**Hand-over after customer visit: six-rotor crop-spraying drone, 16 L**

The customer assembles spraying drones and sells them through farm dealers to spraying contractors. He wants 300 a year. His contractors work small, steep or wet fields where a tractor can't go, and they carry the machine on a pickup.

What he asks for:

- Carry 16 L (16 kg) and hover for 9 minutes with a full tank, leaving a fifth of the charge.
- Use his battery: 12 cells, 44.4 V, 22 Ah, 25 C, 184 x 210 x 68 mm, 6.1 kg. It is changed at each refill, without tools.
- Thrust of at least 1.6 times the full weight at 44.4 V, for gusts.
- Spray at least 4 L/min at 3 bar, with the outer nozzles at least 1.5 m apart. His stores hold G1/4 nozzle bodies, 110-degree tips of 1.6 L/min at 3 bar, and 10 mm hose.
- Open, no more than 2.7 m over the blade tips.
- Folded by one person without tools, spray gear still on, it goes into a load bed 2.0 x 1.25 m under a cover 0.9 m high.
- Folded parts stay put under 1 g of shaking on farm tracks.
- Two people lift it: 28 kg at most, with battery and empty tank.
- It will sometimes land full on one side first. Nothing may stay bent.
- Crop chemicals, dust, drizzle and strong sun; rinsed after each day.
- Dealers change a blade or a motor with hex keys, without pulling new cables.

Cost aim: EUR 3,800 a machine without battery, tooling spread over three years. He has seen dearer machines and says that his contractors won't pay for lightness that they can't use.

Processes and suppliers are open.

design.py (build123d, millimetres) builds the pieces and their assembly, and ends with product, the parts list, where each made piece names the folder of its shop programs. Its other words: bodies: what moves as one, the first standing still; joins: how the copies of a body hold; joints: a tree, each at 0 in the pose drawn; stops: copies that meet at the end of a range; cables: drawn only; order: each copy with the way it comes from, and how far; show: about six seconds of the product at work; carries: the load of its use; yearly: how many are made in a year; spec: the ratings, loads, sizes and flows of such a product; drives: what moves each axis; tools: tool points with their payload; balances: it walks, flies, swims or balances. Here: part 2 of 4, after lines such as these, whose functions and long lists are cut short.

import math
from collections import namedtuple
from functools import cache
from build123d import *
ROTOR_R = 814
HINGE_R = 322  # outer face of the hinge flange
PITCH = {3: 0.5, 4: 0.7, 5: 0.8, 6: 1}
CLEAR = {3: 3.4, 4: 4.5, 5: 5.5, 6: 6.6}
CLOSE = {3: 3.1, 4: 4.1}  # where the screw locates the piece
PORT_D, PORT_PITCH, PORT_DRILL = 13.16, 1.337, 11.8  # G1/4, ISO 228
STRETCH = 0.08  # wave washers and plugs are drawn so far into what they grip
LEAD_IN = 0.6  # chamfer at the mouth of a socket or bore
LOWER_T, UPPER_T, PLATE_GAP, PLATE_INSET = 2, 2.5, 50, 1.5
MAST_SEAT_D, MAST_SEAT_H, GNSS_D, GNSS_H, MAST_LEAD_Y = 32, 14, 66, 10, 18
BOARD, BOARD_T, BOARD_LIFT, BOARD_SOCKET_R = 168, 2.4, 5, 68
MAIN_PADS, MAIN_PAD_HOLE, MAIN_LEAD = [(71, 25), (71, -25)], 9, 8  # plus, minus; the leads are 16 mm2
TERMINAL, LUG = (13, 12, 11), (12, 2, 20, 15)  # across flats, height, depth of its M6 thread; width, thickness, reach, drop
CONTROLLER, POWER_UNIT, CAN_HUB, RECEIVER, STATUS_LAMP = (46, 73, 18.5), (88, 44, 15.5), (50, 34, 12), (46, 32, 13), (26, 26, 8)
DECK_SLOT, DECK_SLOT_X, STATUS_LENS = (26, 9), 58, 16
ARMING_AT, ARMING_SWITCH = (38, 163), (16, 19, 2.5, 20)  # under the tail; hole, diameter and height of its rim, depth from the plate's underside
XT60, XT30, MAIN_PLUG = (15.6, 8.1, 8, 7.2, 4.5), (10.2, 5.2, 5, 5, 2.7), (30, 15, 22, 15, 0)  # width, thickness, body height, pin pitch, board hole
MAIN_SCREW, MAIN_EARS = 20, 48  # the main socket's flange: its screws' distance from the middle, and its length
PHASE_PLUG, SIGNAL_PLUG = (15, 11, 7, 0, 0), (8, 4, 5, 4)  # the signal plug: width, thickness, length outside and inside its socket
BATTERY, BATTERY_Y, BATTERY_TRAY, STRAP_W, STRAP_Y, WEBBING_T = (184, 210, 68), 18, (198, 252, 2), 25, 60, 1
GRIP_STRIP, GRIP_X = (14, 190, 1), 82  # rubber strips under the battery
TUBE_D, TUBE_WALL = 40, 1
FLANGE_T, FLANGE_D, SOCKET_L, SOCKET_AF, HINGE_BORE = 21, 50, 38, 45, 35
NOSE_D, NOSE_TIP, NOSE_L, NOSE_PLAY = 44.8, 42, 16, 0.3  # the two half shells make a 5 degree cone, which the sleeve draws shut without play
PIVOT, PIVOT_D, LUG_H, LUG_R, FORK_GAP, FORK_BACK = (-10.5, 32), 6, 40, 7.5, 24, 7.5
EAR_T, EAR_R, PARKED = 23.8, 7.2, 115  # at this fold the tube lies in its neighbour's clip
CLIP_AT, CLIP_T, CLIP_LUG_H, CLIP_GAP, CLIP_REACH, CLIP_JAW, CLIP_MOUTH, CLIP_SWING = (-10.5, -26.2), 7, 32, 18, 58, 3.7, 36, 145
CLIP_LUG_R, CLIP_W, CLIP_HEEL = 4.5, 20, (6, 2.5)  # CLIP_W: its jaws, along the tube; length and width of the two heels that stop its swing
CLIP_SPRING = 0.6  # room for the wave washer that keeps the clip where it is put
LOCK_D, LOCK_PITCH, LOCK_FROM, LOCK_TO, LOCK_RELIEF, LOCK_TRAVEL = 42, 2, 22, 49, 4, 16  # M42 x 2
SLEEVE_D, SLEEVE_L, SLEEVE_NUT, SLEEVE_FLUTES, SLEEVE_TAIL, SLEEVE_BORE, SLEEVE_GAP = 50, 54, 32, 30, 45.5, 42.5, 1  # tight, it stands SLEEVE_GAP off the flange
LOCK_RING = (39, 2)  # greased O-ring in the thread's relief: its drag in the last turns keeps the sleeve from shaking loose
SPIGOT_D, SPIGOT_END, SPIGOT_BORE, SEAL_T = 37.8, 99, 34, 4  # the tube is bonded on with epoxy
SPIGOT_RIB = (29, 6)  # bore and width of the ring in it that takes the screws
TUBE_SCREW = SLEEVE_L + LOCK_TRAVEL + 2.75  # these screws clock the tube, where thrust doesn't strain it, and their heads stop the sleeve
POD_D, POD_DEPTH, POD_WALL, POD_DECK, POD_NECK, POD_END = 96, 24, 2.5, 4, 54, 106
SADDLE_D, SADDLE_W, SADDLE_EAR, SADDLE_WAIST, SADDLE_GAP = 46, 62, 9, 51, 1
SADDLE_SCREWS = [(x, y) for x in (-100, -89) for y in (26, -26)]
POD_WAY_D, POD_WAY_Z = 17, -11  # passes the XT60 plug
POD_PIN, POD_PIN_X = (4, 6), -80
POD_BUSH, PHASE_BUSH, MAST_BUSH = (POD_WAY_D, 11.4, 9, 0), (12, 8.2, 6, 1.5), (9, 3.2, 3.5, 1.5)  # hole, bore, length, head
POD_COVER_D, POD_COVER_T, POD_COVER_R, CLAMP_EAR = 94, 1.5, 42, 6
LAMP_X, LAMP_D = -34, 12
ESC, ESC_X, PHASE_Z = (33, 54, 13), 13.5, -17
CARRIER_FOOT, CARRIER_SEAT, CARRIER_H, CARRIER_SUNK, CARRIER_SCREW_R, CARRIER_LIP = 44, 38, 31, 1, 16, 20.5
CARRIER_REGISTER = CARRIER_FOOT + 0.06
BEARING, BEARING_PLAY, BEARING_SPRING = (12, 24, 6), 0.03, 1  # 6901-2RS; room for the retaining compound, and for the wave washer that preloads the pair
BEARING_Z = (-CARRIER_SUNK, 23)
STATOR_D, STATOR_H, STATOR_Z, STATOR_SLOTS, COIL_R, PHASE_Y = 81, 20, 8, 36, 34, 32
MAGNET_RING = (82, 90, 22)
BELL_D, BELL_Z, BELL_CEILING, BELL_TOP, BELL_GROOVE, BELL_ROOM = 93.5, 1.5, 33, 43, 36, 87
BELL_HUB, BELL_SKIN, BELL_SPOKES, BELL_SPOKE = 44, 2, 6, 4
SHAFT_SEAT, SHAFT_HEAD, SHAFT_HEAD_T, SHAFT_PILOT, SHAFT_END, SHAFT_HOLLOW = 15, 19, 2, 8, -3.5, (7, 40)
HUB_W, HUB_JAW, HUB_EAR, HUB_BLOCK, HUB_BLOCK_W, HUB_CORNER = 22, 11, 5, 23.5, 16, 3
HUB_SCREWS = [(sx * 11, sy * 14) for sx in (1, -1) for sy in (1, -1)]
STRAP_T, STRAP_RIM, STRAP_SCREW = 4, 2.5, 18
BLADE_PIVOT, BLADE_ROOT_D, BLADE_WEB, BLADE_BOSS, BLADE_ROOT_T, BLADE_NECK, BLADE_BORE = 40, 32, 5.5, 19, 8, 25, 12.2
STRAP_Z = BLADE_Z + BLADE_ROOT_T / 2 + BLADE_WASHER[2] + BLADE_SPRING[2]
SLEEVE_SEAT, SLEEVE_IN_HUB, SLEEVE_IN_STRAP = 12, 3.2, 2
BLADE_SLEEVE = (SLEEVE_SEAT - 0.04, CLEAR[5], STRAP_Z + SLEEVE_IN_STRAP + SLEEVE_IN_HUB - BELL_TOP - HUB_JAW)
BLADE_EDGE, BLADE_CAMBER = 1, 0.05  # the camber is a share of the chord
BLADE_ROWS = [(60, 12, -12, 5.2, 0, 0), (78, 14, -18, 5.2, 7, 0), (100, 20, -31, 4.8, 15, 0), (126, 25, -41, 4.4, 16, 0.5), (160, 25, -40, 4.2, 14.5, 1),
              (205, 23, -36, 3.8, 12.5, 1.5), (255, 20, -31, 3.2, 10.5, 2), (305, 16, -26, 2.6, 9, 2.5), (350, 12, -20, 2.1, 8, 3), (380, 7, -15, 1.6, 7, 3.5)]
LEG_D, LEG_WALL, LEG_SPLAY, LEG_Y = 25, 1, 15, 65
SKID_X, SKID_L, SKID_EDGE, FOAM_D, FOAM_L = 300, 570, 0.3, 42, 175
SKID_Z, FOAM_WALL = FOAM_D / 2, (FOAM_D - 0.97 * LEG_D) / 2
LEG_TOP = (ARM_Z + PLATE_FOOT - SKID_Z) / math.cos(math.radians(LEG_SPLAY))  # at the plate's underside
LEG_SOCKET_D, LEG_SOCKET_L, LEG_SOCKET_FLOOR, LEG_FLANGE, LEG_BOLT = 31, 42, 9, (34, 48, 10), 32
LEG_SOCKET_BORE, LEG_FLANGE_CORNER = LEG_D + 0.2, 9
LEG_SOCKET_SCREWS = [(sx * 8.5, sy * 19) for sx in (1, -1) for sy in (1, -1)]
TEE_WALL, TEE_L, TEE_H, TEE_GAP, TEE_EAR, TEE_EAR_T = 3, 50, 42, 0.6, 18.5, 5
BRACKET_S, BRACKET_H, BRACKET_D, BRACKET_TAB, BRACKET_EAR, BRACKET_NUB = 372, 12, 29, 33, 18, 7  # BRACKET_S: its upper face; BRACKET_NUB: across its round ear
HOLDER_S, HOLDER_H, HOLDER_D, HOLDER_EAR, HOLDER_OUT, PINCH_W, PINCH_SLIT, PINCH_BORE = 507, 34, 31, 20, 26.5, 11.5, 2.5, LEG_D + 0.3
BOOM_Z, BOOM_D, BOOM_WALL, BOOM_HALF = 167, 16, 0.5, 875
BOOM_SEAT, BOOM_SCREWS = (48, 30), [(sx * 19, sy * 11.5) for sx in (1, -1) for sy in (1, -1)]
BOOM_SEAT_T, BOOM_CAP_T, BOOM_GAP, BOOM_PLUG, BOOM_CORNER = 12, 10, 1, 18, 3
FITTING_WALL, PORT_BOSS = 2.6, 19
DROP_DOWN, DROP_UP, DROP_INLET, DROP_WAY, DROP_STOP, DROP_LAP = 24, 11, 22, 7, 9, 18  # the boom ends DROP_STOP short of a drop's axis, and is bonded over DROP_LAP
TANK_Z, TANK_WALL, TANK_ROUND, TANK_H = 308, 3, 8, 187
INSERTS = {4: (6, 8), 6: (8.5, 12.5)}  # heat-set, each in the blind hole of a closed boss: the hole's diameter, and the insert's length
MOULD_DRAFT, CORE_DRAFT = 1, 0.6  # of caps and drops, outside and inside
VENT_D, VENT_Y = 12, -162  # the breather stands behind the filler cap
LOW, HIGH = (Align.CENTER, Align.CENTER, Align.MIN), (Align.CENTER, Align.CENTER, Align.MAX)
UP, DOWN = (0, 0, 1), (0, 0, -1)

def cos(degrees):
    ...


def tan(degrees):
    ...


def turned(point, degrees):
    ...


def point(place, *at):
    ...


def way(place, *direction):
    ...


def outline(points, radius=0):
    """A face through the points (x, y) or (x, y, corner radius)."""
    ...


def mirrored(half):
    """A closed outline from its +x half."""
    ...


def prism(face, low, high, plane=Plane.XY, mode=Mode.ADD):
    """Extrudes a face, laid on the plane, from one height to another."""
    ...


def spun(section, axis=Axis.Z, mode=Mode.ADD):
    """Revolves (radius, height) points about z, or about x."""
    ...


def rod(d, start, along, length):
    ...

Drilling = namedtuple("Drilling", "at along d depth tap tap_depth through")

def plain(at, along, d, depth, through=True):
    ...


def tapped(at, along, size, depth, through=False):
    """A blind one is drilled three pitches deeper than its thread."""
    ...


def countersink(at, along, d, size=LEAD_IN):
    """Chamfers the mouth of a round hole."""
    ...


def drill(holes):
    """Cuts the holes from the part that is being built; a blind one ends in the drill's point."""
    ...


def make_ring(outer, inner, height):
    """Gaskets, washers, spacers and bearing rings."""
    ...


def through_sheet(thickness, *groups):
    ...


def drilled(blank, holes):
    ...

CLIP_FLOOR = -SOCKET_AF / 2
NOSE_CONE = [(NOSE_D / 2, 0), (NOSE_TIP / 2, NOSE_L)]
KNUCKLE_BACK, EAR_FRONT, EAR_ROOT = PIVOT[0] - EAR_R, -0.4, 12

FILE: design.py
KNUCKLE_OUT = [(NOSE_D / 2, EAR_FRONT), *NOSE_CONE, (NOSE_TIP / 2, LOCK_FROM - LOCK_RELIEF), (LOCK_RING[0] / 2, LOCK_FROM - LOCK_RELIEF), (LOCK_RING[0] / 2, LOCK_FROM), (LOCK_D / 2, LOCK_FROM),
               (LOCK_D / 2, LOCK_TO - 1), (LOCK_D / 2 - 1, LOCK_TO), (SPIGOT_D / 2, LOCK_TO), (SPIGOT_D / 2, SPIGOT_END - 1), (SPIGOT_D / 2 - 0.6, SPIGOT_END)]
RIB_FROM, RIB_TO = TUBE_SCREW - SPIGOT_RIB[1] / 2, TUBE_SCREW + SPIGOT_RIB[1] / 2
KNUCKLE_IN = [(HINGE_BORE / 2, KNUCKLE_BACK), (HINGE_BORE / 2, LOCK_TO - 8), (HINGE_BORE / 2 - 1, LOCK_TO - 4), (HINGE_BORE / 2 - 1, RIB_FROM - 2), (SPIGOT_RIB[0] / 2, RIB_FROM)]
SPIGOT_IN = [(SPIGOT_RIB[0] / 2, RIB_TO), (SPIGOT_BORE / 2, RIB_TO + 2.5), (SPIGOT_BORE / 2, SPIGOT_END)]
TUBE_SEATS = [Pos(TUBE_SCREW, 0, 0) * Rot(turn, 0, 0) * Pos(0, 0, TUBE_D / 2) for turn in (90, -90)]
KNUCKLE_HOLES = [tapped(point(s), way(s, *DOWN), 3, 7, True) for s in TUBE_SEATS]
KNUCKLE_PIVOT = plain((*PIVOT, EAR_T / 2), DOWN, PIVOT_D, EAR_T)


def ear_outline():
    """In plan: round about the pivot."""
    on = lambda angle: Vector(*PIVOT) + Vector(*turned((EAR_R, 0), angle))
    with BuildSketch() as ear:
        with BuildLine():
            Polyline(on(203), (-8, EAR_ROOT), (EAR_FRONT, EAR_ROOT), (EAR_FRONT, PIVOT[1]), on(45))
            ThreePointArc(on(45), on(135), on(203))
        make_face()
    return ear.sketch.face()


@cache
def knuckle_blank():
    with BuildPart() as knuckle:
        spun([(0, EAR_FRONT), *KNUCKLE_OUT, (0, SPIGOT_END)], Axis.X)
        with Locations((NOSE_L + NOSE_PLAY, 0, 0)):  # room for the root's nose
            Box(30, 30, 60, align=(Align.MAX, Align.MAX, Align.CENTER), mode=Mode.SUBTRACT)
        Box(10, EAR_ROOT, 60, align=(Align.MAX, Align.MIN, Align.CENTER), mode=Mode.SUBTRACT)
        with Locations((0, 0, EAR_T / 2 + 10), (0, 0, -EAR_T / 2 - 10)):  # the half shell butts on the flange, above and below the ear
            Box(10, 60, 20, align=(Align.MAX, Align.CENTER, Align.CENTER), mode=Mode.SUBTRACT)
        prism(ear_outline(), -EAR_T / 2, EAR_T / 2)
        spun([(0, KNUCKLE_BACK), *KNUCKLE_IN, *SPIGOT_IN, (0, SPIGOT_END)], Axis.X, Mode.SUBTRACT)
    return knuckle.part


@cache
def make_hinge_knuckle():
    return drilled(knuckle_blank(), [*KNUCKLE_HOLES, KNUCKLE_PIVOT])


SLEEVE_OUT = [(SLEEVE_D / 2 - 1.3, SLEEVE_GAP), (SLEEVE_D / 2 - 1, SLEEVE_GAP + 0.3), (SLEEVE_D / 2 - 1, 4), (SLEEVE_D / 2, 5), (SLEEVE_D / 2, 36), (SLEEVE_TAIL / 2, 47), (SLEEVE_TAIL / 2, SLEEVE_L - 0.4), (SLEEVE_TAIL / 2 - 0.4, SLEEVE_L)]
NOSE_TAPER = (NOSE_D - NOSE_TIP) / NOSE_L
SLEEVE_IN = [((NOSE_D - NOSE_TAPER * SLEEVE_GAP) / 2, SLEEVE_GAP), (SLEEVE_BORE / 2, (NOSE_D - SLEEVE_BORE) / NOSE_TAPER), (SLEEVE_BORE / 2, LOCK_FROM)]
FLUTE = (2.4, 1.4, 0.8)  # width at the top and at the floor, depth


def fluted_outline():
    top, floor, depth = FLUTE
    rim = math.sqrt((SLEEVE_D / 2 - 0.05) ** 2 - (top / 2) ** 2)
    flute = [(rim, -top / 2), (SLEEVE_D / 2 - depth, -floor / 2), (SLEEVE_D / 2 - depth, floor / 2), (rim, top / 2)]
    return [turned(p, 360 * k / SLEEVE_FLUTES) for k in range(SLEEVE_FLUTES) for p in flute]


@cache
def make_lock_sleeve():
    with BuildPart() as sleeve:
        spun([*SLEEVE_OUT, (SLEEVE_BORE / 2, SLEEVE_L), (SLEEVE_BORE / 2, SLEEVE_NUT), (LOCK_D / 2, SLEEVE_NUT), (LOCK_D / 2, LOCK_FROM), *reversed(SLEEVE_IN)], Axis.X)
        prism(outline(fluted_outline()), 0, SLEEVE_L, Plane.YZ, Mode.INTERSECT)
    return sleeve.part


def tube(d, wall, length, holes=(), plane=Plane.XY):
    with BuildPart() as pipe:
        with BuildSketch(plane):
            Circle(d / 2)
            Circle(d / 2 - wall, mode=Mode.SUBTRACT)
        extrude(amount=length)
        drill(holes)
    return pipe.part


OUTER_L = ROTOR_R - POD_NECK - HINGE_R - LOCK_TO
OUTER_HOLES = [*[plain(point(Pos(-LOCK_TO, 0, 0) * s), way(s, *DOWN), CLOSE[3], 4) for s in TUBE_SEATS],
               plain((OUTER_L + POD_NECK + POD_PIN_X, 0, -TUBE_D / 2), UP, CLOSE[POD_PIN[0]], 4)]


@cache
def make_outer_arm():
    return tube(TUBE_D, TUBE_WALL, OUTER_L, OUTER_HOLES, Plane.YZ)


def seal_outline():
    """A disc with a notch, through which the leads dive into the pod."""
    with BuildSketch() as seal:
        Circle(TUBE_D / 2 - TUBE_WALL + 0.3)
        with Locations((0, POD_WAY_Z - 10)):
            SlotCenterToCenter(20, POD_BUSH[1] + 1.6, rotation=90, mode=Mode.SUBTRACT)
    return seal.sketch.face()


@cache
def make_tube_seal():
    with BuildPart() as seal:
        prism(seal_outline(), 0, SEAL_T)
    return seal.part


CLIP_HOLE = plain((0, CLIP_GAP / 2, 0), (0, -1, 0), 3.2, CLIP_GAP)


def clip_jaws():
    mouth = math.sqrt(TUBE_D**2 - CLIP_MOUTH**2) / 2
    with BuildSketch() as jaws:
        with Locations((-CLIP_REACH, 0)):
            Circle(TUBE_D / 2 + CLIP_JAW)
            Circle(TUBE_D / 2, mode=Mode.SUBTRACT)
            add(outline([(-mouth, -CLIP_MOUTH / 2), (-mouth, CLIP_MOUTH / 2), (-mouth - 3, CLIP_MOUTH / 2 + 0.8), (-mouth - 3, 30), (-40, 30), (-40, -30), (-mouth - 3, -30), (-mouth - 3, -CLIP_MOUTH / 2 - 0.8)]), mode=Mode.SUBTRACT)
    return jaws.sketch.face()


@cache
def clip_blank():
    """Lying flat: its pivot along y, its jaws toward -x."""
    knuckle, jaw, floor = CLIP_GAP / 2 - CLIP_SPRING / 2, TUBE_D / 2 + CLIP_JAW, CLIP_FLOOR - CLIP_AT[1]
    with BuildPart() as clip:
        with BuildSketch():
            add(outline([(0, -knuckle), (0, knuckle), (-13, knuckle), (8 - CLIP_REACH, jaw - 2), (8 - CLIP_REACH, 2 - jaw), (-13, -knuckle)]))
            with Locations((-CLIP_REACH, 0)):
                Circle(TUBE_D / 2 + 1, mode=Mode.SUBTRACT)
        extrude(amount=CLIP_T / 2, both=True)
        heel = [turned(p, CLIP_SWING - 180) for p in ((0, floor), (-CLIP_HEEL[0], floor))]  # swung out, this face lies on the floor of the root's slot
        for low in (-knuckle, knuckle - CLIP_HEEL[1]):
            prism(outline([*heel, (heel[1][0] - 1, 0), (heel[0][0] + 0.5, 0)]), low, low + CLIP_HEEL[1], Plane.XZ)
        add(rod(CLIP_T, (0, -knuckle, 0), (0, 1, 0), 2 * knuckle))
        with BuildSketch(Plane.XY.offset(CLIP_T / 2), Plane.XY.offset(-CLIP_T / 2)):  # cored out between its ribs
            add(outline([(-5, 2 - knuckle), (-5, knuckle - 2), (-13.3, knuckle - 2), (8 - CLIP_REACH, jaw - 4.2), (8 - CLIP_REACH, 4.2 - jaw), (-13.3, 2 - knuckle)]))
            with Locations((-CLIP_REACH, 0)):
                Circle(jaw - 1, mode=Mode.SUBTRACT)
            Rectangle(2 * CLIP_REACH, 2, mode=Mode.SUBTRACT)
            with Locations((-22, 0)):
                Rectangle(2, 2 * jaw, mode=Mode.SUBTRACT)
        extrude(amount=2.2, both=True, mode=Mode.SUBTRACT)
        extrude(clip_jaws(), amount=CLIP_W - CLIP_T / 2, taper=0.7)
        extrude(Rot(180, 0, 0) * clip_jaws(), amount=CLIP_T / 2, taper=0.7)
    return clip.part


@cache
def make_parking_clip():
    return drilled(clip_blank(), [CLIP_HOLE])


# ======================================================================== pods
POD_COVER_SCREWS = [turned((POD_COVER_R, 0), 45 + 90 * k) for k in range(4)]
CARRIER_SCREWS = [turned((CARRIER_SCREW_R, 0), 45 + 90 * k) for k in range(4)]
POD_TOP_HOLES = [*[tapped((x, y, 0), DOWN, 3, SADDLE_EAR + 3, True) for x, y in SADDLE_SCREWS], *[plain((x, y, 0), DOWN, CLEAR[3], POD_DECK) for x, y in CARRIER_SCREWS],
                 plain((0, PHASE_Y, 0), DOWN, PHASE_BUSH[0], POD_DECK)]
POD_UNDER_HOLES = [tapped((x, y, -POD_DEPTH), UP, 3, 8) for x, y in POD_COVER_SCREWS]
POD_WAY = plain((-POD_NECK, 0, POD_WAY_Z), (1, 0, 0), POD_WAY_D, 10, False)
POD_PIN_HOLE = plain((POD_PIN_X, 0, -POD_DEPTH), UP, POD_PIN[0], POD_PIN[1])
SADDLE_FILLET = 6.5


def saddle_plan(start):
    """The clamp's flange in plan, from its ears to start."""
    ear = SADDLE_SCREWS[-1][0] + 6
    half = [(start, SADDLE_WAIST / 2), (ear + 6, SADDLE_WAIST / 2, 6.5), (ear, SADDLE_W / 2, 4), (-POD_END, SADDLE_W / 2, 3)]
    return outline([*half, *[(p[0], -p[1], *p[2:]) for p in reversed(half)]])


def pod_plan():
    with BuildSketch() as plan:
        Circle(POD_D / 2)
        Rectangle(POD_NECK, SADDLE_WAIST, align=(Align.MAX, Align.CENTER))
        fillet([v for v in plan.vertices() if abs(math.hypot(v.X, v.Y) - POD_D / 2) < 1e-4 and v.X < 0], 24)
    return plan.sketch.face()


def pod_room():
    with BuildSketch() as room:
        Circle(POD_D / 2 - POD_WALL)
        with Locations(*POD_COVER_SCREWS):
            Circle(3.6, mode=Mode.SUBTRACT)
        fillet([v for v in room.vertices() if abs(v.Y) > 1], 4.2)
    return room.sketch.face()


def saddle_section():
    """Across the arm: a half pipe under a flange."""
    with BuildSketch() as section:
        Circle(SADDLE_D / 2)
        Rectangle(SADDLE_W + 10, 2 * SADDLE_EAR)
        fillet([v for v in section.vertices() if abs(math.hypot(v.X, v.Y) - SADDLE_D / 2) < 1e-4], SADDLE_FILLET)
        Circle(TUBE_D / 2, mode=Mode.SUBTRACT)
        Rectangle(100, 50, align=(Align.CENTER, Align.MIN), mode=Mode.SUBTRACT)
    return section.sketch.face()


@cache
def pod_blank():
    with BuildPart() as base:
        prism(saddle_section(), -POD_END, -POD_NECK, Plane.YZ)
        prism(saddle_plan(-POD_NECK), -POD_DEPTH, 0, mode=Mode.INTERSECT)
        prism(pod_plan(), -POD_DEPTH, 0)
        prism(pod_room(), -POD_DEPTH, -POD_DECK, mode=Mode.SUBTRACT)
        Cylinder(CARRIER_REGISTER / 2, CARRIER_SUNK, align=HIGH, mode=Mode.SUBTRACT)  # centres the stator carrier
        Cylinder(CARRIER_LIP / 2, POD_DECK, align=HIGH, mode=Mode.SUBTRACT)
    return base.part


@cache
def make_pod_base():
    return drilled(pod_blank(), [*POD_TOP_HOLES, *POD_UNDER_HOLES, POD_WAY, POD_PIN_HOLE])


POD_CLAMP_TOP = SADDLE_GAP + CLAMP_EAR
POD_CLAMP_HOLES = [plain((x, y, POD_CLAMP_TOP), DOWN, CLEAR[3], CLAMP_EAR) for x, y in SADDLE_SCREWS]
POD_CLAMP_SLOTS = [(POD_PIN_X + side * 12, 0, 20, 7, 90) for side in (-1, 1)]
POD_CLAMP_EYE = plain((POD_PIN_X, 0, SADDLE_D / 2), DOWN, 4, 4)


def pod_clamp_section():
    with BuildSketch() as section:
        Circle(SADDLE_D / 2)
        Rectangle(SADDLE_W, 2 * POD_CLAMP_TOP)
        fillet([v for v in section.vertices() if abs(math.hypot(v.X, v.Y) - SADDLE_D / 2) < 1e-4], 1)
        Circle(TUBE_D / 2, mode=Mode.SUBTRACT)
        with Locations((0, SADDLE_GAP)):
            Rectangle(100, 50, align=(Align.CENTER, Align.MAX), mode=Mode.SUBTRACT)
    return section.sketch.face()


@cache
def pod_clamp_blank():
    with BuildPart() as clamp:
        prism(pod_clamp_section(), -POD_END, -POD_NECK, Plane.YZ)
        prism(saddle_plan(-POD_NECK), 0, SADDLE_D, mode=Mode.INTERSECT)
        with BuildSketch():
            for x, y, length, width, angle in POD_CLAMP_SLOTS:
                with Locations((x, y)):
                    SlotOverall(length, width, rotation=angle)
        extrude(amount=SADDLE_D, mode=Mode.SUBTRACT)
    return clamp.part


@cache
def make_pod_clamp():
    return drilled(pod_clamp_blank(), [*POD_CLAMP_HOLES, POD_CLAMP_EYE])


POD_COVER_HOLES = through_sheet(POD_COVER_T, (CLEAR[3], POD_COVER_SCREWS), (LAMP_D + 0.2, [(LAMP_X, 0)]))


@cache
def make_pod_cover():
    with BuildPart() as cover:
        Cylinder(POD_COVER_D / 2, POD_COVER_T, align=LOW)
        drill(POD_COVER_HOLES)
    return cover.part


CARRIER_BONDED = CARRIER_SEAT - 0.05
BEARING_TOP, BEARING_SEAT = BEARING_Z[1] + BEARING[2], BEARING[1] + BEARING_PLAY
CARRIER_OUT = [(CARRIER_FOOT / 2 - 0.3, -CARRIER_SUNK), (CARRIER_FOOT / 2, 0.3 - CARRIER_SUNK), (CARRIER_FOOT / 2, STATOR_Z), (CARRIER_BONDED / 2, STATOR_Z),
               (CARRIER_BONDED / 2, CARRIER_H - 1.5), (CARRIER_BONDED / 2 - 0.6, CARRIER_H)]
CARRIER_IN = [(BEARING_SEAT / 2 + 0.4, -CARRIER_SUNK), (BEARING_SEAT / 2, 0.4 - CARRIER_SUNK), (BEARING_SEAT / 2, BEARING_TOP), (CARRIER_LIP / 2, BEARING_TOP), (CARRIER_LIP / 2, CARRIER_H)]
CARRIER_HOLES = [tapped((x, y, -CARRIER_SUNK), UP, 3, 8.5) for x, y in CARRIER_SCREWS]


@cache
def make_stator_carrier():
    with BuildPart() as carrier:
        spun([*CARRIER_OUT, *reversed(CARRIER_IN)])
        drill(CARRIER_HOLES)
    return carrier.part


SPACER = (BEARING[1] - 0.2, BEARING[1] - 3, BEARING_Z[1] - BEARING_Z[0] - BEARING[2])


def make_bearing_spacer():
    return make_ring(*SPACER)


MAGNET_TOP = STATOR_Z + (STATOR_H + MAGNET_RING[2]) / 2
BELL_OUT = [(BELL_D / 2 - 0.3, BELL_Z), (BELL_D / 2, BELL_Z + 0.3), (BELL_D / 2, BELL_TOP - 2), (BELL_D / 2 - 6, BELL_TOP)]
BELL_IN = [(MAGNET_RING[1] / 2 + 0.4, BELL_Z), (MAGNET_RING[1] / 2 + 0.03, BELL_Z + 0.4), (MAGNET_RING[1] / 2 + 0.03, MAGNET_TOP), (BELL_ROOM / 2, MAGNET_TOP), (BELL_ROOM / 2, BELL_CEILING),
           (SHAFT_SEAT / 2, BELL_CEILING)]
BELL_RECESS = [(SHAFT_SEAT / 2, BELL_TOP - SHAFT_HEAD_T), (SHAFT_HEAD / 2 + 0.1, BELL_TOP - SHAFT_HEAD_T), (SHAFT_HEAD / 2 + 0.1, BELL_TOP)]
BELL_GROOVE_SIZE = (2.5, 5.5)  # width, depth: it breaks into the pockets
BELL_HOLES = [tapped((x, y, BELL_CEILING), UP, 3, BELL_TOP - BELL_CEILING, True) for x, y in HUB_SCREWS]


def bell_pockets():
    with BuildSketch() as pockets:
        Circle(BELL_ROOM / 2 - 0.5)
        Circle(BELL_HUB / 2, mode=Mode.SUBTRACT)
        with PolarLocations(BELL_ROOM / 4 + 5, BELL_SPOKES):
            Rectangle(BELL_ROOM / 2, BELL_SPOKE, mode=Mode.SUBTRACT)
        fillet(pockets.vertices(), 5.5)
    return pockets.sketch.faces()


@cache
def make_bell():
    """A fan too: its spokes draw air in under the rim, up through the stator and out of the groove. It is balanced with its magnets and shaft, by putty in the pockets."""
    width, depth = BELL_GROOVE_SIZE
    groove = [(BELL_D / 2, BELL_GROOVE), (BELL_D / 2 - depth, BELL_GROOVE), (BELL_D / 2 - depth, BELL_GROOVE + width), (BELL_D / 2, BELL_GROOVE + width)]
    with BuildPart() as bell:
        spun([*BELL_OUT[:2], *groove, *BELL_OUT[2:], *reversed(BELL_RECESS), *reversed(BELL_IN)])
        for pocket in bell_pockets():
            prism(pocket, BELL_CEILING, BELL_TOP - BELL_SKIN, mode=Mode.SUBTRACT)
        drill(BELL_HOLES)
    return bell.part


CIRCLIP = (11.5, 1, 1.1)  # DIN 471, 12 x 1: groove diameter, ring thickness, groove width
SHAFT_PRESS, SHAFT_D, SHAFT_SHOULDER = SHAFT_SEAT + 0.04, BEARING[0] - 0.01, BEARING_TOP + BEARING_SPRING
SHAFT_OUT = [(SHAFT_D / 2 - 0.5, SHAFT_END), (SHAFT_D / 2, SHAFT_END + 0.5), (SHAFT_D / 2, SHAFT_SHOULDER), (SHAFT_PRESS / 2 - 0.3, SHAFT_SHOULDER), (SHAFT_PRESS / 2, SHAFT_SHOULDER + 1),
             (SHAFT_PRESS / 2, BELL_TOP - SHAFT_HEAD_T), (SHAFT_HEAD / 2, BELL_TOP - SHAFT_HEAD_T), (SHAFT_HEAD / 2, BELL_TOP - 0.2)]
SHAFT_TOP = [(SHAFT_PILOT / 2 - 0.03, BELL_TOP - 0.2), (SHAFT_PILOT / 2 - 0.03, BELL_TOP + 2.5), (SHAFT_PILOT / 2 - 0.5, BELL_TOP + 3)]


@cache
def make_motor_shaft():
    floor, top = CIRCLIP[0] / 2, BEARING_Z[0]
    groove = [(SHAFT_D / 2, top - CIRCLIP[2]), (floor, top - CIRCLIP[2]), (floor, top), (SHAFT_D / 2, top)]
    with BuildPart() as shaft:
        spun([(0, SHAFT_END), *SHAFT_OUT[:2], *groove, *SHAFT_OUT[2:], *SHAFT_TOP, (0, SHAFT_TOP[-1][1])])
        drill([plain((0, 0, SHAFT_END), UP, *SHAFT_HOLLOW, False)])
    return shaft.part


HUB_H, HUB_L = STRAP_Z - BELL_TOP, 2 * BLADE_PIVOT + HUB_W
HUB_HOLES = [*[plain((x, y, HUB_EAR), DOWN, CLEAR[3], HUB_EAR) for x, y in HUB_SCREWS], *[tapped((s * STRAP_SCREW, 0, HUB_H), DOWN, 4, 10) for s in (1, -1)],
             *[tapped((s * BLADE_PIVOT, 0, HUB_JAW), DOWN, 5, HUB_JAW, True) for s in (1, -1)]]
HUB_SEATS = [plain((s * BLADE_PIVOT, 0, HUB_JAW), DOWN, SLEEVE_SEAT, SLEEVE_IN_HUB) for s in (1, -1)]
HUB_PILOT = plain((0, 0, HUB_JAW), DOWN, SHAFT_PILOT, HUB_JAW)
# A blade's neck meets the rounded corner of the hub's pillar at this angle
_corner = (HUB_BLOCK - HUB_CORNER - BLADE_PIVOT, HUB_BLOCK_W / 2 - HUB_CORNER)
BLADE_SWING = math.floor(math.degrees(math.atan2(_corner[1], _corner[0]) - math.asin((BLADE_NECK / 2 + HUB_CORNER) / math.hypot(*_corner))))


@cache
def hub_blank():
    with BuildPart() as hub:
        with BuildSketch() as foot:
            SlotOverall(HUB_L, HUB_W)
            with Locations(*[(x, 0) for x, y in HUB_SCREWS if y > 0]):
                SlotCenterToCenter(2 * HUB_SCREWS[0][1], 8, rotation=90)
            fillet([v for v in foot.vertices() if abs(abs(v.Y) - HUB_W / 2) < 1e-4 and abs(v.X) < HUB_BLOCK], 2.8)
        extrude(amount=HUB_EAR)
        with BuildSketch():
            SlotOverall(HUB_L, HUB_W)
        extrude(amount=HUB_JAW)
        with BuildSketch():
            with Locations((STRAP_SCREW, 0), (-STRAP_SCREW, 0)):
                RectangleRounded(2 * (HUB_BLOCK - STRAP_SCREW), HUB_BLOCK_W, HUB_CORNER)
        extrude(amount=HUB_H)
    return hub.part


@cache
def make_hub():
    return drilled(hub_blank(), [*HUB_HOLES, *HUB_SEATS, HUB_PILOT])


STRAP_HOLES = through_sheet(STRAP_T, (CLEAR[4], [(STRAP_SCREW, 0), (-STRAP_SCREW, 0)]), (CLEAR[5], [(BLADE_PIVOT, 0), (-BLADE_PIVOT, 0)]))
STRAP_SEATS = [plain((s * BLADE_PIVOT, 0, 0), UP, SLEEVE_SEAT, SLEEVE_IN_STRAP) for s in (1, -1)]


@cache
def strap_blank():
    with BuildPart() as strap:
        with BuildSketch():
            SlotOverall(HUB_L, HUB_W)
        extrude(amount=STRAP_RIM)
        with BuildSketch():
            SlotOverall(HUB_L - 7, HUB_W - 7)
        extrude(amount=STRAP_T)
    return strap.part


@cache
def make_hub_strap():
    return drilled(strap_blank(), STRAP_HOLES + STRAP_SEATS)


BLADE_SLEEVE_EDGE = 0.3


@cache
def make_blade_sleeve():
    outer, inner, long = BLADE_SLEEVE
    with BuildPart() as sleeve:
        Cylinder(outer / 2, long, align=LOW)
        chamfer(sleeve.edges().filter_by(GeomType.CIRCLE), BLADE_SLEEVE_EDGE)
        drill([plain((0, 0, 0), UP, inner, long)])
    return sleeve.part


AEROFOIL = [(0, 0), (0.07, 0.55), (0.3, 1), (0.65, 0.68), (1, 0)]  # way along the chord, share of the thickness


def blade_line(row, hand, side):
    """Points on a section from its leading edge back: side 1 the upper face, -1 the lower, 0 the mean line."""
    radius, lead, trail, thick, pitch, rise = row
    camber = min(pitch / 15 + rise, 1) * BLADE_CAMBER * (lead - trail)
    spots = []
    for along, share in AEROFOIL:
        y, fat = lead + (trail - lead) * along, (thick - BLADE_EDGE) * share
        spots.append((radius - BLADE_PIVOT, hand * y, rise + y * tan(pitch) + camber * share + side * (BLADE_EDGE + fat) / 2))
    return spots


def aerofoil_curve(line):
    return Edge.make_spline([Vector(p) for p in line], parameters=[along**0.7 for along, _ in AEROFOIL])


def blade_section(row, hand):
    upper, lower = blade_line(row, hand, 1), blade_line(row, hand, -1)
    return Face(Wire([aerofoil_curve(upper), Edge.make_line(upper[-1], lower[-1]), aerofoil_curve(lower), Edge.make_line(lower[0], upper[0])]))


@cache
def make_blade(hand):
    """Of a 30 inch propeller, about its own pivot; hand 1 turns anticlockwise. Blades are paired by their moments."""
    with BuildPart() as blade:
        loft([blade_section(row, hand) for row in BLADE_ROWS])
        with BuildSketch() as root:
            Circle(BLADE_ROOT_D / 2)
            with Locations((11, 0)):
                RectangleRounded(22, BLADE_NECK, 1)
            fillet([v for v in root.vertices() if abs(math.hypot(v.X, v.Y) - BLADE_ROOT_D / 2) < 1e-4 and v.X > 0], 10)
        extrude(amount=BLADE_WEB / 2, both=True)
        Cylinder(BLADE_BOSS / 2, BLADE_ROOT_T)
        drill([plain((0, 0, BLADE_ROOT_T), DOWN, BLADE_BORE, 2 * BLADE_ROOT_T)])
    return blade.part


def make_blade_ccw():
    return make_blade(1)


def make_blade_cw():
    return make_blade(-1)


# ======================================================================== landing gear
PLATE_ON_LEG = Rot(0, LEG_SPLAY, 0)  # the plate's axes, seen from a leg
LEG_SOCKET_TAPS = [tapped(point(PLATE_ON_LEG, x, y, 0), way(PLATE_ON_LEG, *DOWN), 4, 14, True) for x, y in LEG_SOCKET_SCREWS]
LEG_SOCKET_BOLT = plain((0, -LEG_SOCKET_D / 2, -LEG_BOLT), (0, 1, 0), 4.2, LEG_SOCKET_D)


@cache
def leg_socket_blank():
    with BuildPart() as socket:
        with BuildSketch(Plane.XY.offset(-LEG_FLANGE[2])):
            RectangleRounded(*LEG_FLANGE[:2], LEG_FLANGE_CORNER)
        extrude(amount=2 * LEG_FLANGE[2])
        split(bisect_by=Plane(PLATE_ON_LEG), keep=Keep.BOTTOM)
        with Locations((0, 0, -LEG_SOCKET_L)):
            Cylinder(LEG_SOCKET_D / 2, LEG_SOCKET_L - LEG_FLANGE[2], align=LOW)
            Cylinder(LEG_SOCKET_BORE / 2, LEG_SOCKET_L - LEG_SOCKET_FLOOR, align=LOW, mode=Mode.SUBTRACT)
        countersink((0, 0, -LEG_SOCKET_L), UP, LEG_SOCKET_BORE)
    return socket.part


@cache
def make_leg_socket():
    return drilled(leg_socket_blank(), [*LEG_SOCKET_TAPS, LEG_SOCKET_BOLT])


LEG_L = LEG_TOP - LEG_SOCKET_FLOOR - LEG_D / 2
LEG_HOLES = [plain((0, -LEG_D / 2, LEG_TOP - LEG_BOLT - LEG_D / 2), (0, 1, 0), 4.2, LEG_D)]
SKID_HOLES = [plain(point(Pos(0, y, 0) * Rot(0, -lean, 0), LEG_D / 2, 0, 0), way(Rot(0, -lean, 0), -1, 0, 0), 4.2, LEG_D) for y, lean in ((-LEG_Y, LEG_SPLAY), (0, 0), (LEG_Y, LEG_SPLAY))]
BOOM_POST_L = BOOM_Z - BOOM_SEAT_T - SKID_Z - LEG_D / 2
BOOM_POST_HOLES = [plain((LEG_D / 2, 0, BOOM_POST_L - BOOM_PLUG / 2), (-1, 0, 0), 3.2, 4)]


@cache
def make_leg():
    return tube(LEG_D, LEG_WALL, LEG_L, LEG_HOLES)


@cache
def make_skid():
    with BuildPart() as skid:
        add(tube(LEG_D, LEG_WALL, SKID_L, SKID_HOLES, Plane.XZ.offset(-SKID_L / 2)))
        chamfer([edge for end in (0, -1) for edge in skid.faces().sort_by(Axis.Y)[end].edges()], SKID_EDGE)
    return skid.part


@cache
def make_boom_post():
    return tube(LEG_D, LEG_WALL, BOOM_POST_L, BOOM_POST_HOLES)


@cache
def make_skid_sleeve():
    return tube(FOAM_D, FOAM_WALL, FOAM_L)


TEE_OUT = LEG_D / 2 + TEE_WALL
TEE_BOSS = TEE_OUT + 0.5


def tee_room():
    """Where the tubes lie: the skid along x, the leg along y."""
    return [rod(LEG_D, (-TEE_L, 0, 0), (1, 0, 0), 2 * TEE_L), rod(LEG_D, (0, 0, 0), (0, 1, 0), 2 * TEE_H)]

@cache
def make_tee_half():
    with BuildPart() as tee:
        add(rod(2 * TEE_OUT, (-TEE_L, 0, 0), (1, 0, 0), 2 * TEE_L))
        add(rod(2 * TEE_OUT - 0.2, (0, 0, 0), (0, 1, 0), 2 * TEE_H))
        with BuildSketch():
            with Locations((0, TEE_EAR + 4.5)):
                RectangleRounded(2 * TEE_EAR + 9, TEE_EAR + 4.5, 4.5, align=(Align.CENTER, Align.MAX))
        extrude(amount=TEE_EAR_T, taper=1.5)
        Cone(5.5, 5, TEE_BOSS, align=LOW)
        with BuildSketch(Plane.XY.offset(TEE_GAP / 2)):
            with Locations((0, TEE_H)):
                Rectangle(TEE_L, 2 * TEE_H, align=(Align.CENTER, Align.MAX))
        extrude(amount=TEE_BOSS + 1, taper=1.5, mode=Mode.INTERSECT)
        for room in tee_room():
            add(room, mode=Mode.SUBTRACT)
        drill([plain((0, 0, 0), UP, CLEAR[4], TEE_BOSS), *[plain((s * TEE_EAR, TEE_EAR, 0), UP, CLEAR[3], TEE_EAR_T) for s in (1, -1)]])
    return tee.part


def pinch_ring(d, lug, reach, ears, slit=True):
    """A slit ring for a leg, with a lug (length, width, corner), along -x if negative, and ears for a screw at that reach and angle."""
    with BuildSketch() as ring:
        Circle(d / 2)
        with Locations((lug[0] / 2, 0)):
            RectangleRounded(abs(lug[0]), lug[1], lug[2])
        with Locations(Rot(0, 0, ears) * Pos(reach / 2 + 2, 0)):
            RectangleRounded(reach + 4, PINCH_W, 1)
        fillet([v for v in ring.vertices() if abs(math.hypot(v.X, v.Y) - d / 2) < 1e-4], 2.7 if lug[0] < 0 else 2)
        Circle(PINCH_BORE / 2, mode=Mode.SUBTRACT)
        if slit:
            with Locations(Rot(0, 0, ears) * Pos(reach, 0)):
                Rectangle(reach, PINCH_SLIT, mode=Mode.SUBTRACT)
    return ring.sketch.face()


BRACKET_SEAT = Pos(BRACKET_EAR, -PINCH_W / 2, -BRACKET_H / 2) * Rot(90, 0, 0)
BRACKET_HOLES = [plain(point(BRACKET_SEAT), way(BRACKET_SEAT, *DOWN), CLEAR[3], PINCH_W / 2), tapped(point(BRACKET_SEAT, 0, 0, -PINCH_W), way(BRACKET_SEAT, *UP), 3, PINCH_W / 2, True),
                 plain((-BRACKET_TAB, 0, 0), DOWN, CLEAR[6], BRACKET_H)]


def bracket_section(slit=True):
    return pinch_ring(BRACKET_D, (-BRACKET_TAB - 7, 14, 6.5), BRACKET_EAR, 0, slit)


def bracket_side():
    """Along its screw: what stays of the ring, and the ear as a small round nub."""
    back, ring, tip, half = -2 * BRACKET_TAB, BRACKET_D / 2 + 0.2, BRACKET_EAR + BRACKET_NUB / 2, BRACKET_NUB / 2
    upper = [(tip, half, half - 0.3), (ring, half, 2.7), (ring, BRACKET_H), (back, BRACKET_H)]
    return Pos(0, -BRACKET_H / 2) * outline([*upper, *[(p[0], -p[1], *p[2:]) for p in reversed(upper)]])


@cache
def make_tank_bracket():
    """A thin band round the leg, drawn shut by one screw; its tab lies in the tank's pocket."""
    with BuildPart() as bracket:
        prism(bracket_section(), -BRACKET_H, 0)
        prism(bracket_side(), -BRACKET_D, BRACKET_D, Plane.XZ, Mode.INTERSECT)
        countersink((0, 0, 0), DOWN, PINCH_BORE)
        drill(BRACKET_HOLES)
    return bracket.part


HOLDER_SEATS = [Pos(PINCH_W / 2, HOLDER_EAR, s * 9) * Rot(0, 90, 0) for s in (1, -1)]
HOLDER_W, PLUG_CORNER = 18, 3.2
MAIN_FLANGE = (MAIN_PLUG[2] - HOLDER_W) / 2
HOLDER_HOLES = [*[plain(point(s), way(s, *DOWN), CLEAR[3], PINCH_W) for s in HOLDER_SEATS], *[plain((HOLDER_OUT, -HOLDER_W / 2, s * MAIN_SCREW), (0, 1, 0), CLEAR[3], HOLDER_W) for s in (1, -1)]]


@cache
def holder_blank():
    with BuildPart() as holder:
        prism(pinch_ring(HOLDER_D, (HOLDER_OUT, HOLDER_W, 2), HOLDER_EAR, 90), -HOLDER_H / 2, HOLDER_H / 2)
        countersink((0, 0, HOLDER_H / 2), DOWN, PINCH_BORE)
        with BuildSketch(Plane.XZ):
            with Locations((HOLDER_OUT, 0)):
                RectangleRounded(MAIN_PLUG[1] + 5, MAIN_EARS, 4)
        extrude(amount=HOLDER_W / 2, both=True)
        with BuildSketch(Plane.XZ):
            with Locations((HOLDER_OUT, 0)):
                RectangleRounded(MAIN_PLUG[1] + 0.4, MAIN_PLUG[0] + 0.4, PLUG_CORNER + 0.2)
        extrude(amount=HOLDER_W, both=True, mode=Mode.SUBTRACT)
    return holder.part


@cache
def make_plug_holder():
    return drilled(holder_blank(), HOLDER_HOLES)


# ======================================================================== boom
BOOM_SEAT_HOLES = [tapped((x, y, -BOOM_GAP / 2), DOWN, 3, BOOM_SEAT_T - BOOM_GAP / 2, True) for x, y in BOOM_SCREWS]
BOOM_PLUG_D, BOOM_PLUG_BORE = LEG_D - 2 * LEG_WALL - 0.2, 14
BOOM_PLUG_HOLE = tapped((BOOM_PLUG_D / 2, 0, -BOOM_SEAT_T - BOOM_PLUG / 2), (-1, 0, 0), 3, 7, True)
BOOM_CAP_HOLES = [plain((x, y, BOOM_GAP / 2), UP, CLEAR[3], BOOM_CAP_T) for x, y in BOOM_SCREWS]


def boom_block(low, high):
    with BuildPart() as block:
        with BuildSketch(Plane.XY.offset(low)):
            RectangleRounded(*BOOM_SEAT, BOOM_CORNER)
        extrude(amount=high - low)
        add(rod(BOOM_D, (-BOOM_SEAT[0], 0, 0), (1, 0, 0), 2 * BOOM_SEAT[0]), mode=Mode.SUBTRACT)
    return block.part


@cache
def boom_seat_blank():
    with BuildPart() as seat:
        add(boom_block(-BOOM_SEAT_T, -BOOM_GAP / 2))
        with Locations((0, 0, -BOOM_SEAT_T)):
            Cylinder(BOOM_PLUG_D / 2, BOOM_PLUG, align=HIGH)
            Cylinder(BOOM_PLUG_BORE / 2, BOOM_PLUG, align=HIGH, mode=Mode.SUBTRACT)
    return seat.part


@cache
def make_boom_seat():
    return drilled(boom_seat_blank(), [*BOOM_SEAT_HOLES, BOOM_PLUG_HOLE])


@cache
def make_boom_cap():
    return drilled(boom_block(BOOM_GAP / 2, BOOM_GAP / 2 + BOOM_CAP_T), BOOM_CAP_HOLES)


BOOM_END = BOOM_HALF - DROP_STOP
BOOM_HOLES = [plain((0, 0, -BOOM_D / 2), UP, DROP_WAY, BOOM_D)]


@cache
def make_boom():
    """The boom is the pipe too, so it is stainless; it is flushed with the nozzle bodies unscrewed."""
    return tube(BOOM_D, BOOM_WALL, 2 * BOOM_END, BOOM_HOLES, Plane.YZ.offset(-BOOM_END))


PORT_THREAD, PORT_DEPTH, DROP_SEAT = 9.5, 12, BOOM_D + 0.1
DROP_MOUTH = DROP_SEAT + 2 * DROP_LAP * tan(CORE_DRAFT)
DROP_D = DROP_SEAT + 2 * FITTING_WALL
DROP_PORTS = [Drilling((0, 0, z), along, PORT_DRILL, PORT_DEPTH, PORT_D, PORT_THREAD, False) for z, along in ((-DROP_DOWN, UP), (DROP_INLET, DOWN))]  # G1/4: outlet, inlet


def port_core(mouth, end):
    """A port before it is tapped, and the way behind it, from one height to another."""
    with BuildPart() as core:
        spun([(0, mouth), (PORT_DRILL / 2, mouth), (PORT_DRILL / 2 - abs(end - mouth) * tan(CORE_DRAFT), end, 1.5), (0, end)])
    return core.part


def socket_core(stop):
    """The boom's seat, from -x up to a stop so far short of the drop's axis, and the way on from there."""
    mouth = -stop - DROP_LAP
    onward = [(DROP_WAY / 2 + 1.5, -stop), (DROP_WAY / 2 + 1, 0)] if stop else []
    with BuildPart() as core:
        spun([(0, mouth), (DROP_MOUTH / 2 + LEAD_IN, mouth), (DROP_MOUTH / 2, mouth + LEAD_IN), (DROP_SEAT / 2, -stop), *onward, (0, 0)], Axis.X)
    return core.part


def end_drop_cores():
    """Its hollows, by the way that each opens."""
    return {"-Z": port_core(-DROP_DOWN, DROP_UP - FITTING_WALL), "-X": socket_core(DROP_STOP)}


def centre_drop_cores():
    return {"-X": socket_core(0), "+X": Rot(0, 0, 180) * socket_core(0), "-Z": port_core(-DROP_DOWN, -1), "+Z": port_core(DROP_INLET, 1)}


@cache
def end_drop_blank():
    """A moulded elbow, bonded with epoxy on the boom's bare end."""
    cores, mouth = end_drop_cores(), -DROP_STOP - DROP_LAP
    with BuildPart() as drop:
        spun([(0, -DROP_DOWN), (PORT_BOSS / 2, -DROP_DOWN), (PORT_BOSS / 2, DROP_UP, 3), (0, DROP_UP)])
        spun([(0, mouth), (DROP_D / 2, mouth, 0.8), (DROP_D / 2, 1 - DROP_STOP), (DROP_WAY, 5 - DROP_STOP), (DROP_WAY, 0), (0, 0)], Axis.X)
        add(list(cores.values()), mode=Mode.SUBTRACT)
    return drop.part


@cache
def centre_drop_blank():
    """A moulded cross, bonded likewise over the hole through the boom's middle."""
    cores = centre_drop_cores()
    with BuildPart() as drop:
        add(rod(PORT_BOSS, (0, 0, -DROP_DOWN), UP, DROP_DOWN + DROP_INLET))
        spun([(0, -DROP_LAP), (DROP_D / 2, -DROP_LAP, 0.8), (DROP_D / 2, DROP_LAP, 0.8), (0, DROP_LAP)], Axis.X)
        add(list(cores.values()), mode=Mode.SUBTRACT)
    return drop.part


@cache
def make_end_drop():
    return drilled(end_drop_blank(), DROP_PORTS[:1])


@cache
def make_centre_drop():
    return drilled(centre_drop_blank(), DROP_PORTS)


# ======================================================================== bought parts
HEADS = {("ISO4762", 3): (5.5, 3, 2.5), ("ISO4762", 4): (7, 4, 3), ("ISO4762", 5): (8.5, 5, 4),
         ("ISO7380", 3): (5.7, 1.65, 2), ("ISO7380", 4): (7.6, 2.2, 2.5), ("ISO7380", 6): (10.5, 3.3, 4)}  # diameter, height, key
NUTS = {3: (5.5, 2.4, 4), 4: (7, 3.2, 5), 5: (8, 4.7, 6.2)}  # across flats, height of the hexagon and over all


def hexagon(flats, low, high, mode=Mode.ADD):
    prism(outline([turned((flats / 2 / cos(30), 0), 60 * k) for k in range(6)]), low, high, mode=mode)


@cache
def make_screw(name):
    standard, size = name.split(" M")
    d, length = map(int, size.split("x"))
    across, high, key = HEADS[standard, d]
    crown = [(across / 2, high - 0.3), (across / 2 - 0.3, high)] if standard == "ISO4762" else [(across / 2, 0.15 * high), (0.42 * across, 0.6 * high), (0.28 * across, high)]
    with BuildPart() as screw:
        spun([(0, -length), (0.38 * d, -length), (d / 2, 0.12 * d - length), (d / 2, 0), (across / 2, 0), *crown, (0, high)])
        hexagon(key, 0.4 * high, high, Mode.SUBTRACT)
    return screw.part


@cache
def make_nut(d):
    flats, high, top = NUTS[d]
    with BuildPart() as nut:
        hexagon(flats, 0, high)
        Cone(0.48 * flats, 0.42 * flats, top, align=LOW)
        Cylinder(d / 2, top, align=LOW, mode=Mode.SUBTRACT)
    return nut.part


BOLT_D, BOLT_L, BOLT_M, BOLT_THREAD, BOLT_RELIEF = PIVOT_D - 0.04, LUG_H, 5, 9.5, 2  # ISO 7379 shoulder screw: ear and lugs all bear on its ground shoulder
BOLT_NECK, BOLT_NECK_L, BOLT_HEAD, BOLT_HEAD_H, BOLT_KEY, BOLT_KEY_DEPTH = 3.86, 2.4, 10, 4.5, 3, 2.4


def make_pivot_bolt():
    with BuildPart() as screw:
        with Locations((0, 0, BOLT_L + BOLT_HEAD_H)):
            Cylinder(BOLT_HEAD / 2, BOLT_HEAD_H, align=HIGH)
        chamfer(screw.edges().group_by(Axis.Z)[-1], 0.04 * BOLT_HEAD)
        with BuildSketch(Plane.XY.offset(BOLT_L + BOLT_HEAD_H)):
            RegularPolygon(BOLT_KEY / 2, 6, major_radius=False)
        extrude(amount=-BOLT_KEY_DEPTH, mode=Mode.SUBTRACT)
        with Locations((0, 0, BOLT_L)):
            Cylinder(0.47 * BOLT_D, BOLT_RELIEF, align=HIGH)
        with Locations((0, 0, BOLT_L - BOLT_RELIEF)):
            Cylinder(BOLT_D / 2, BOLT_L - BOLT_RELIEF, align=HIGH)
        chamfer(screw.edges().group_by(Axis.Z)[0], 0.03 * BOLT_D)
        Cylinder(BOLT_NECK / 2, BOLT_NECK_L, align=HIGH)
        with Locations((0, 0, -BOLT_NECK_L)):
            Cylinder(BOLT_M / 2, BOLT_THREAD - BOLT_NECK_L, align=HIGH)
        chamfer(screw.edges().group_by(Axis.Z)[0], 0.6 * PITCH[BOLT_M])
    return screw.part


STANDOFF_AF, STANDOFF_DEPTH = 5.5, 8  # M3


def make_standoff(length):
    depth = min(STANDOFF_DEPTH, length / 2)
    with BuildPart() as standoff:
        Cylinder(0.59 * STANDOFF_AF, length, align=LOW)
        chamfer(standoff.edges().filter_by(GeomType.CIRCLE), 0.08 * STANDOFF_AF)
        with BuildSketch():
            RegularPolygon(STANDOFF_AF / 2, 6, major_radius=False, rotation=30)
        extrude(amount=length, mode=Mode.INTERSECT)
        Cylinder(1.5, depth, align=LOW, mode=Mode.SUBTRACT)
        with Locations((0, 0, length)):
            Cylinder(1.5, depth, align=HIGH, mode=Mode.SUBTRACT)
    return standoff.part


def make_dowel(d, length):
    with BuildPart() as dowel:
        Cylinder(d / 2, length, align=LOW)
        chamfer(dowel.edges().filter_by(GeomType.CIRCLE), 0.1 * d)
    return dowel.part


def make_terminal():
    """A brass block, tapped M6; its spigot is soldered through the board."""
    d, high, depth = TERMINAL
    with BuildPart() as terminal:
        hexagon(d, 0, high)
        Cylinder(MAIN_PAD_HOLE / 2 - 0.1, BOARD_T + 1, align=HIGH)
        drill([plain((0, 0, high), DOWN, 6, depth)])
    return terminal.part


def make_lug():
    """A tube lug, its barrel turned down."""
    wide, thick, reach, drop = LUG
    with BuildPart() as lug:
        with BuildSketch():
            with Locations((reach / 2, 0)):
                SlotCenterToCenter(reach, wide)
        extrude(amount=thick)
        add(rod(MAIN_LEAD + 0.5, (reach, 0, 0), DOWN, drop))
        drill([plain((0, 0, 0), UP, 6.4, thick)])
    return lug.part


def make_insert(d):
    return make_ring(INSERTS[d][0], d, INSERTS[d][1])


def make_grommet(hole, bore, flange, lip=3):
    with BuildPart() as grommet:
        with Locations((0, 0, lip / 2), (0, 0, -LOWER_T - lip / 2)):
            Cylinder(flange / 2, lip)
        fillet(grommet.edges(), 0.25 * lip)
        Cylinder(hole / 2, LOWER_T, align=HIGH)
        with Locations((0, 0, lip)):
            Cylinder(bore / 2, LOWER_T + 2 * lip, align=HIGH, mode=Mode.SUBTRACT)
        fillet(grommet.edges().filter_by(GeomType.CIRCLE).filter_by(lambda e: abs(e.radius - bore / 2) < 0.01), 0.2 * lip)
    return grommet.part


def make_bush(hole, bore, length, head):
    """A rubber sleeve, 4% over its hole, pushed in along -z."""
    r = 1.04 * hole / 2
    top = [(r + 1.5, 0), (r + 1.5, head), (bore / 2, head)] if head else [(bore / 2, 0)]
    with BuildPart() as bush:
        spun([(bore / 2, -length), (hole / 2 - 0.2, -length), (r, 1 - length), (r, 0), *top])
    return bush.part


P_CLIP = (7, 10, 1.2, 11.5)  # bundle, width and thickness of the band, from the bundle's axis to the screw


def make_p_clip():
    d, wide, band, reach = P_CLIP
    with BuildPart() as clip:
        with BuildSketch(Plane.XZ):
            with Locations((-reach, d / 2 + band)):
                Circle(d / 2 + band)
            with Locations((-reach, 0)):
                Rectangle(reach + wide / 2, 2 * band, align=Align.MIN)
            with Locations((-reach, d / 2 + band)):
                Circle(d / 2, mode=Mode.SUBTRACT)
        extrude(amount=wide / 2, both=True)
        drill([plain((0, 0, 0), UP, 4.4, 2 * band)])
    return clip.part


def make_o_ring(bore, cord):
    with BuildPart() as ring:
        Torus((bore + cord) / 2, cord / 2)
    return ring.part


def make_circlip():
    inner = CIRCLIP[0] / 2
    with BuildPart() as ring:
        with BuildSketch():
            with Locations((0, 0.36)):
                Circle(inner + 1.44)
            with Locations((-3.35, -0.6 * inner), (3.35, -0.6 * inner)):
                Rectangle(3.4, inner + 3.3, align=(Align.CENTER, Align.MAX))
            Circle(inner + 3.3, mode=Mode.INTERSECT)
            Circle(inner, mode=Mode.SUBTRACT)
            Rectangle(3.3, 2 * inner + 2, align=(Align.CENTER, Align.MAX), mode=Mode.SUBTRACT)
            with Locations((-3.35, -6.55), (3.35, -6.55)):
                Circle(0.85, mode=Mode.SUBTRACT)
        extrude(amount=CIRCLIP[1])
    return ring.part


WINDING_OVER = 3.5


def make_stator():
    """8120, 36 slots: the laminations, and a coil on each tooth."""
    with BuildPart() as stator:
        with BuildSketch():
            Circle(STATOR_D / 2)
            with PolarLocations(STATOR_D / 2 - 5, STATOR_SLOTS, start_angle=180 / STATOR_SLOTS):
                Rectangle(14, 0.9, mode=Mode.SUBTRACT)
            Circle(CARRIER_SEAT / 2, mode=Mode.SUBTRACT)
        extrude(amount=STATOR_H)
        with BuildSketch(Plane.XY.offset(-WINDING_OVER)):
            with PolarLocations(COIL_R, STATOR_SLOTS):
                Rectangle(10, 4)
        extrude(amount=STATOR_H + 2 * WINDING_OVER)
    return stator.part


def make_magnet_ring():
    """A steel ring with 40 magnets."""
    inner, outer, high = MAGNET_RING
    with BuildPart() as ring:
        with BuildSketch():
            Circle(outer / 2)
            Circle(inner / 2, mode=Mode.SUBTRACT)
            with PolarLocations(inner / 2, 40):
                Rectangle(4.4, 1, mode=Mode.SUBTRACT)
        extrude(amount=high)
    return ring.part


def make_case(size, corner=3, sockets=()):
    """An electronic unit or the battery."""
    with BuildPart() as case:
        with BuildSketch():
            RectangleRounded(size[0], size[1], corner)
        extrude(amount=size[2])
        chamfer(case.faces().sort_by(Axis.Z)[-1].edges(), min(1, corner / 2))
        for socket in sockets:
            prism(signal_key(), -SIGNAL_PLUG[3], 0, Plane(socket), Mode.SUBTRACT)
    return case.part


def socket_in(size, side, along, z):
    """A signal socket in the side of a case that faces (x, y); its z points out."""
    sx, sy = side
    return Location(Plane(origin=(sx * size[0] / 2 if sx else along, sy * size[1] / 2 if sy else along, z), x_dir=(-sy, sx, 0), z_dir=(sx, sy, 0)))


RIGHT, LEFT, REAR, FRONT = (1, 0), (-1, 0), (0, 1), (0, -1)
THROTTLE_SOCKETS = [socket_in(CONTROLLER, side, along, 4.5) for side, along in ((FRONT, -15), (FRONT, 15), (RIGHT, 13), (REAR, 15), (REAR, -15), (LEFT, -13))]
SERVICE_SOCKETS = [socket_in(CONTROLLER, REAR, x, z) for x, z in ((10, 13), (0, 13), (-10, 13), (0, 4.5))]  # pump, flow meter, status lamp, arming switch
DECK_SOCKETS = [socket_in(CONTROLLER, RIGHT, y, 13) for y in (-28, 18, 28)]  # power unit, CAN hub, receiver
CONTROLLER_SOCKETS = THROTTLE_SOCKETS + SERVICE_SOCKETS + DECK_SOCKETS
CAN_SOCKETS = [socket_in(CAN_HUB, side, y, 6) for y in (-7, 7) for side in (RIGHT, LEFT)]  # the satellite receivers, flight controller, supply


def signal_key(grip=0.0):
    x, y = (SIGNAL_PLUG[0] + grip) / 2 - 0.5, (SIGNAL_PLUG[1] + grip) / 2 - 0.5
    return outline(mirrored([(x, -y), (x, y - 1), (x - 1, y)]))


def make_signal_plug():
    wide, thick, outside, inside = SIGNAL_PLUG
    with BuildPart() as plug:
        Box(wide, thick, outside, align=LOW)
        prism(signal_key(STRETCH / 2), -inside, 0)
    return plug.part


PHASE_SOCKET = Pos(-ESC[0] / 2, 0, POD_DEPTH + PHASE_Z) * Rot(0, -90, 0)


def make_motor_controller():
    with BuildPart() as controller:
        add(make_case(ESC, 6))
        prism(plug_key(PHASE_PLUG), 0, plug_nose(PHASE_PLUG), Plane(PHASE_SOCKET))
    return controller.part


def make_status_lamp():
    with BuildPart() as lamp:
        add(make_case(STATUS_LAMP))
        spun([(0, 0), (STATUS_LENS / 2, 0), (STATUS_LENS / 2, -LOWER_T - 2, 1.8), (0, -LOWER_T - 2)])
    return lamp.part


def make_arming_switch():
    """A push-button, sunk in its rim; it is pushed in from below until its two barbs catch."""
    hole, rim, high, deep = ARMING_SWITCH
    r, catch = hole / 2 - 0.05, LOWER_T + 0.25
    with BuildPart() as switch:
        spun([(0, 1 - high), (5, 1 - high), (5, 2 - high), (5.6, 2 - high), (5.6, -high), (rim / 2, -high, 0.6), (rim / 2, 0), (r, 0), (r, deep), (0, deep)])
        with Locations((r, 0, catch + 1), (-r, 0, catch + 1)):
            Box(0.8, 4, 2)
    return switch.part


def make_pod_lamp():
    with BuildPart() as lamp:
        spun([(0, 3), (LAMP_D / 2 + 1.5, 3), (LAMP_D / 2 + 1.5, 0), (LAMP_D / 2, 0), (LAMP_D / 2, -8, 5), (0, -8)])
    return lamp.part


def make_gnss():
    with BuildPart() as puck:
        spun([(0, 0), (GNSS_D / 2 - 7, 0), (GNSS_D / 2, 4, 1), (GNSS_D / 2 - 4, GNSS_H - 2, 6), (12, GNSS_H), (0, GNSS_H)])
    return puck.part


def make_socket(size, corner=1.5, flange=0):
    """The fixed half of a keyed two-pole connector; its poles lie along y."""
    wide, thick, high, pitch, hole = size
    with BuildPart() as socket:
        with BuildSketch():
            RectangleRounded(thick, wide, corner)
        extrude(amount=high)
        prism(plug_key(size), high, high + plug_nose(size))
        if flange:
            with BuildSketch():
                RectangleRounded(thick + 3, MAIN_EARS, corner)
            extrude(amount=flange)
            drill([plain((0, side * MAIN_SCREW, 0), UP, CLEAR[3], flange) for side in (1, -1)])
        if hole:
            with Locations((0, pitch / 2), (0, -pitch / 2)):
                Cylinder(hole / 2 - 0.1, BOARD_T + 1, align=HIGH)
    return socket.part


def plug_nose(size):
    return min(size[2] - 1, 12)


def plug_key(size, grip=0.0):
    x, y = (size[1] - grip) / 2 - 1, (size[0] - grip) / 2 - 1
    return outline(mirrored([(x, -y, 0.8), (x, y - x * 0.6), (x * 0.4, y)]))


def plug_height(size):
    return plug_nose(size) + min(size[2], 12)


def make_plug(size, corner=1.5):
    with BuildPart() as plug:
        with BuildSketch():
            RectangleRounded(size[1], size[0], corner)
        extrude(amount=plug_height(size))
        prism(plug_key(size, STRETCH / 2), 0, plug_nose(size), mode=Mode.SUBTRACT)
    return plug.part


def make_strap():
    wide, high = BATTERY[0], BATTERY[2] + GRIP_STRIP[2] + BATTERY_TRAY[2]
    with BuildPart() as strap:
        with BuildSketch(Plane.XZ):
            with Locations((0, high / 2)):
                RectangleRounded(wide + 2 * WEBBING_T, high + 2 * WEBBING_T, WEBBING_T)
                Rectangle(wide, high, mode=Mode.SUBTRACT)
        extrude(amount=STRAP_W / 2, both=True)
    return strap.part


def make_vent():
    """Under a hood, an umbrella lets in what the pump draws out, and a duckbill in its stem lets out air that the sun warms; the rubber valve is left out"""
    with BuildPart() as vent:
        r, catch = VENT_D / 2 - 0.05, -TANK_WALL - 0.25
        spun([(r - 0.8, -8), (r - 0.3, -8), (r + 0.4, catch - 0.6), (r + 0.4, catch), (r, catch), (r, 0), (8.5, 0), (8.5, 4.5, 1.2), (0, 4.5), (0, 3), (r - 0.8, 3)])
        with Locations((0, 0, -0.5)):  # six barbed legs
            with PolarLocations(0, 3, angular_range=180):
                Box(VENT_D + 2, 1.5, 8, align=HIGH, mode=Mode.SUBTRACT)
        with Locations((0, 0, 2)):  # six air ways
            with PolarLocations(0, 3, angular_range=180):
                Box(2 * VENT_D, 3.5, 1.5, mode=Mode.SUBTRACT)
    return vent.part
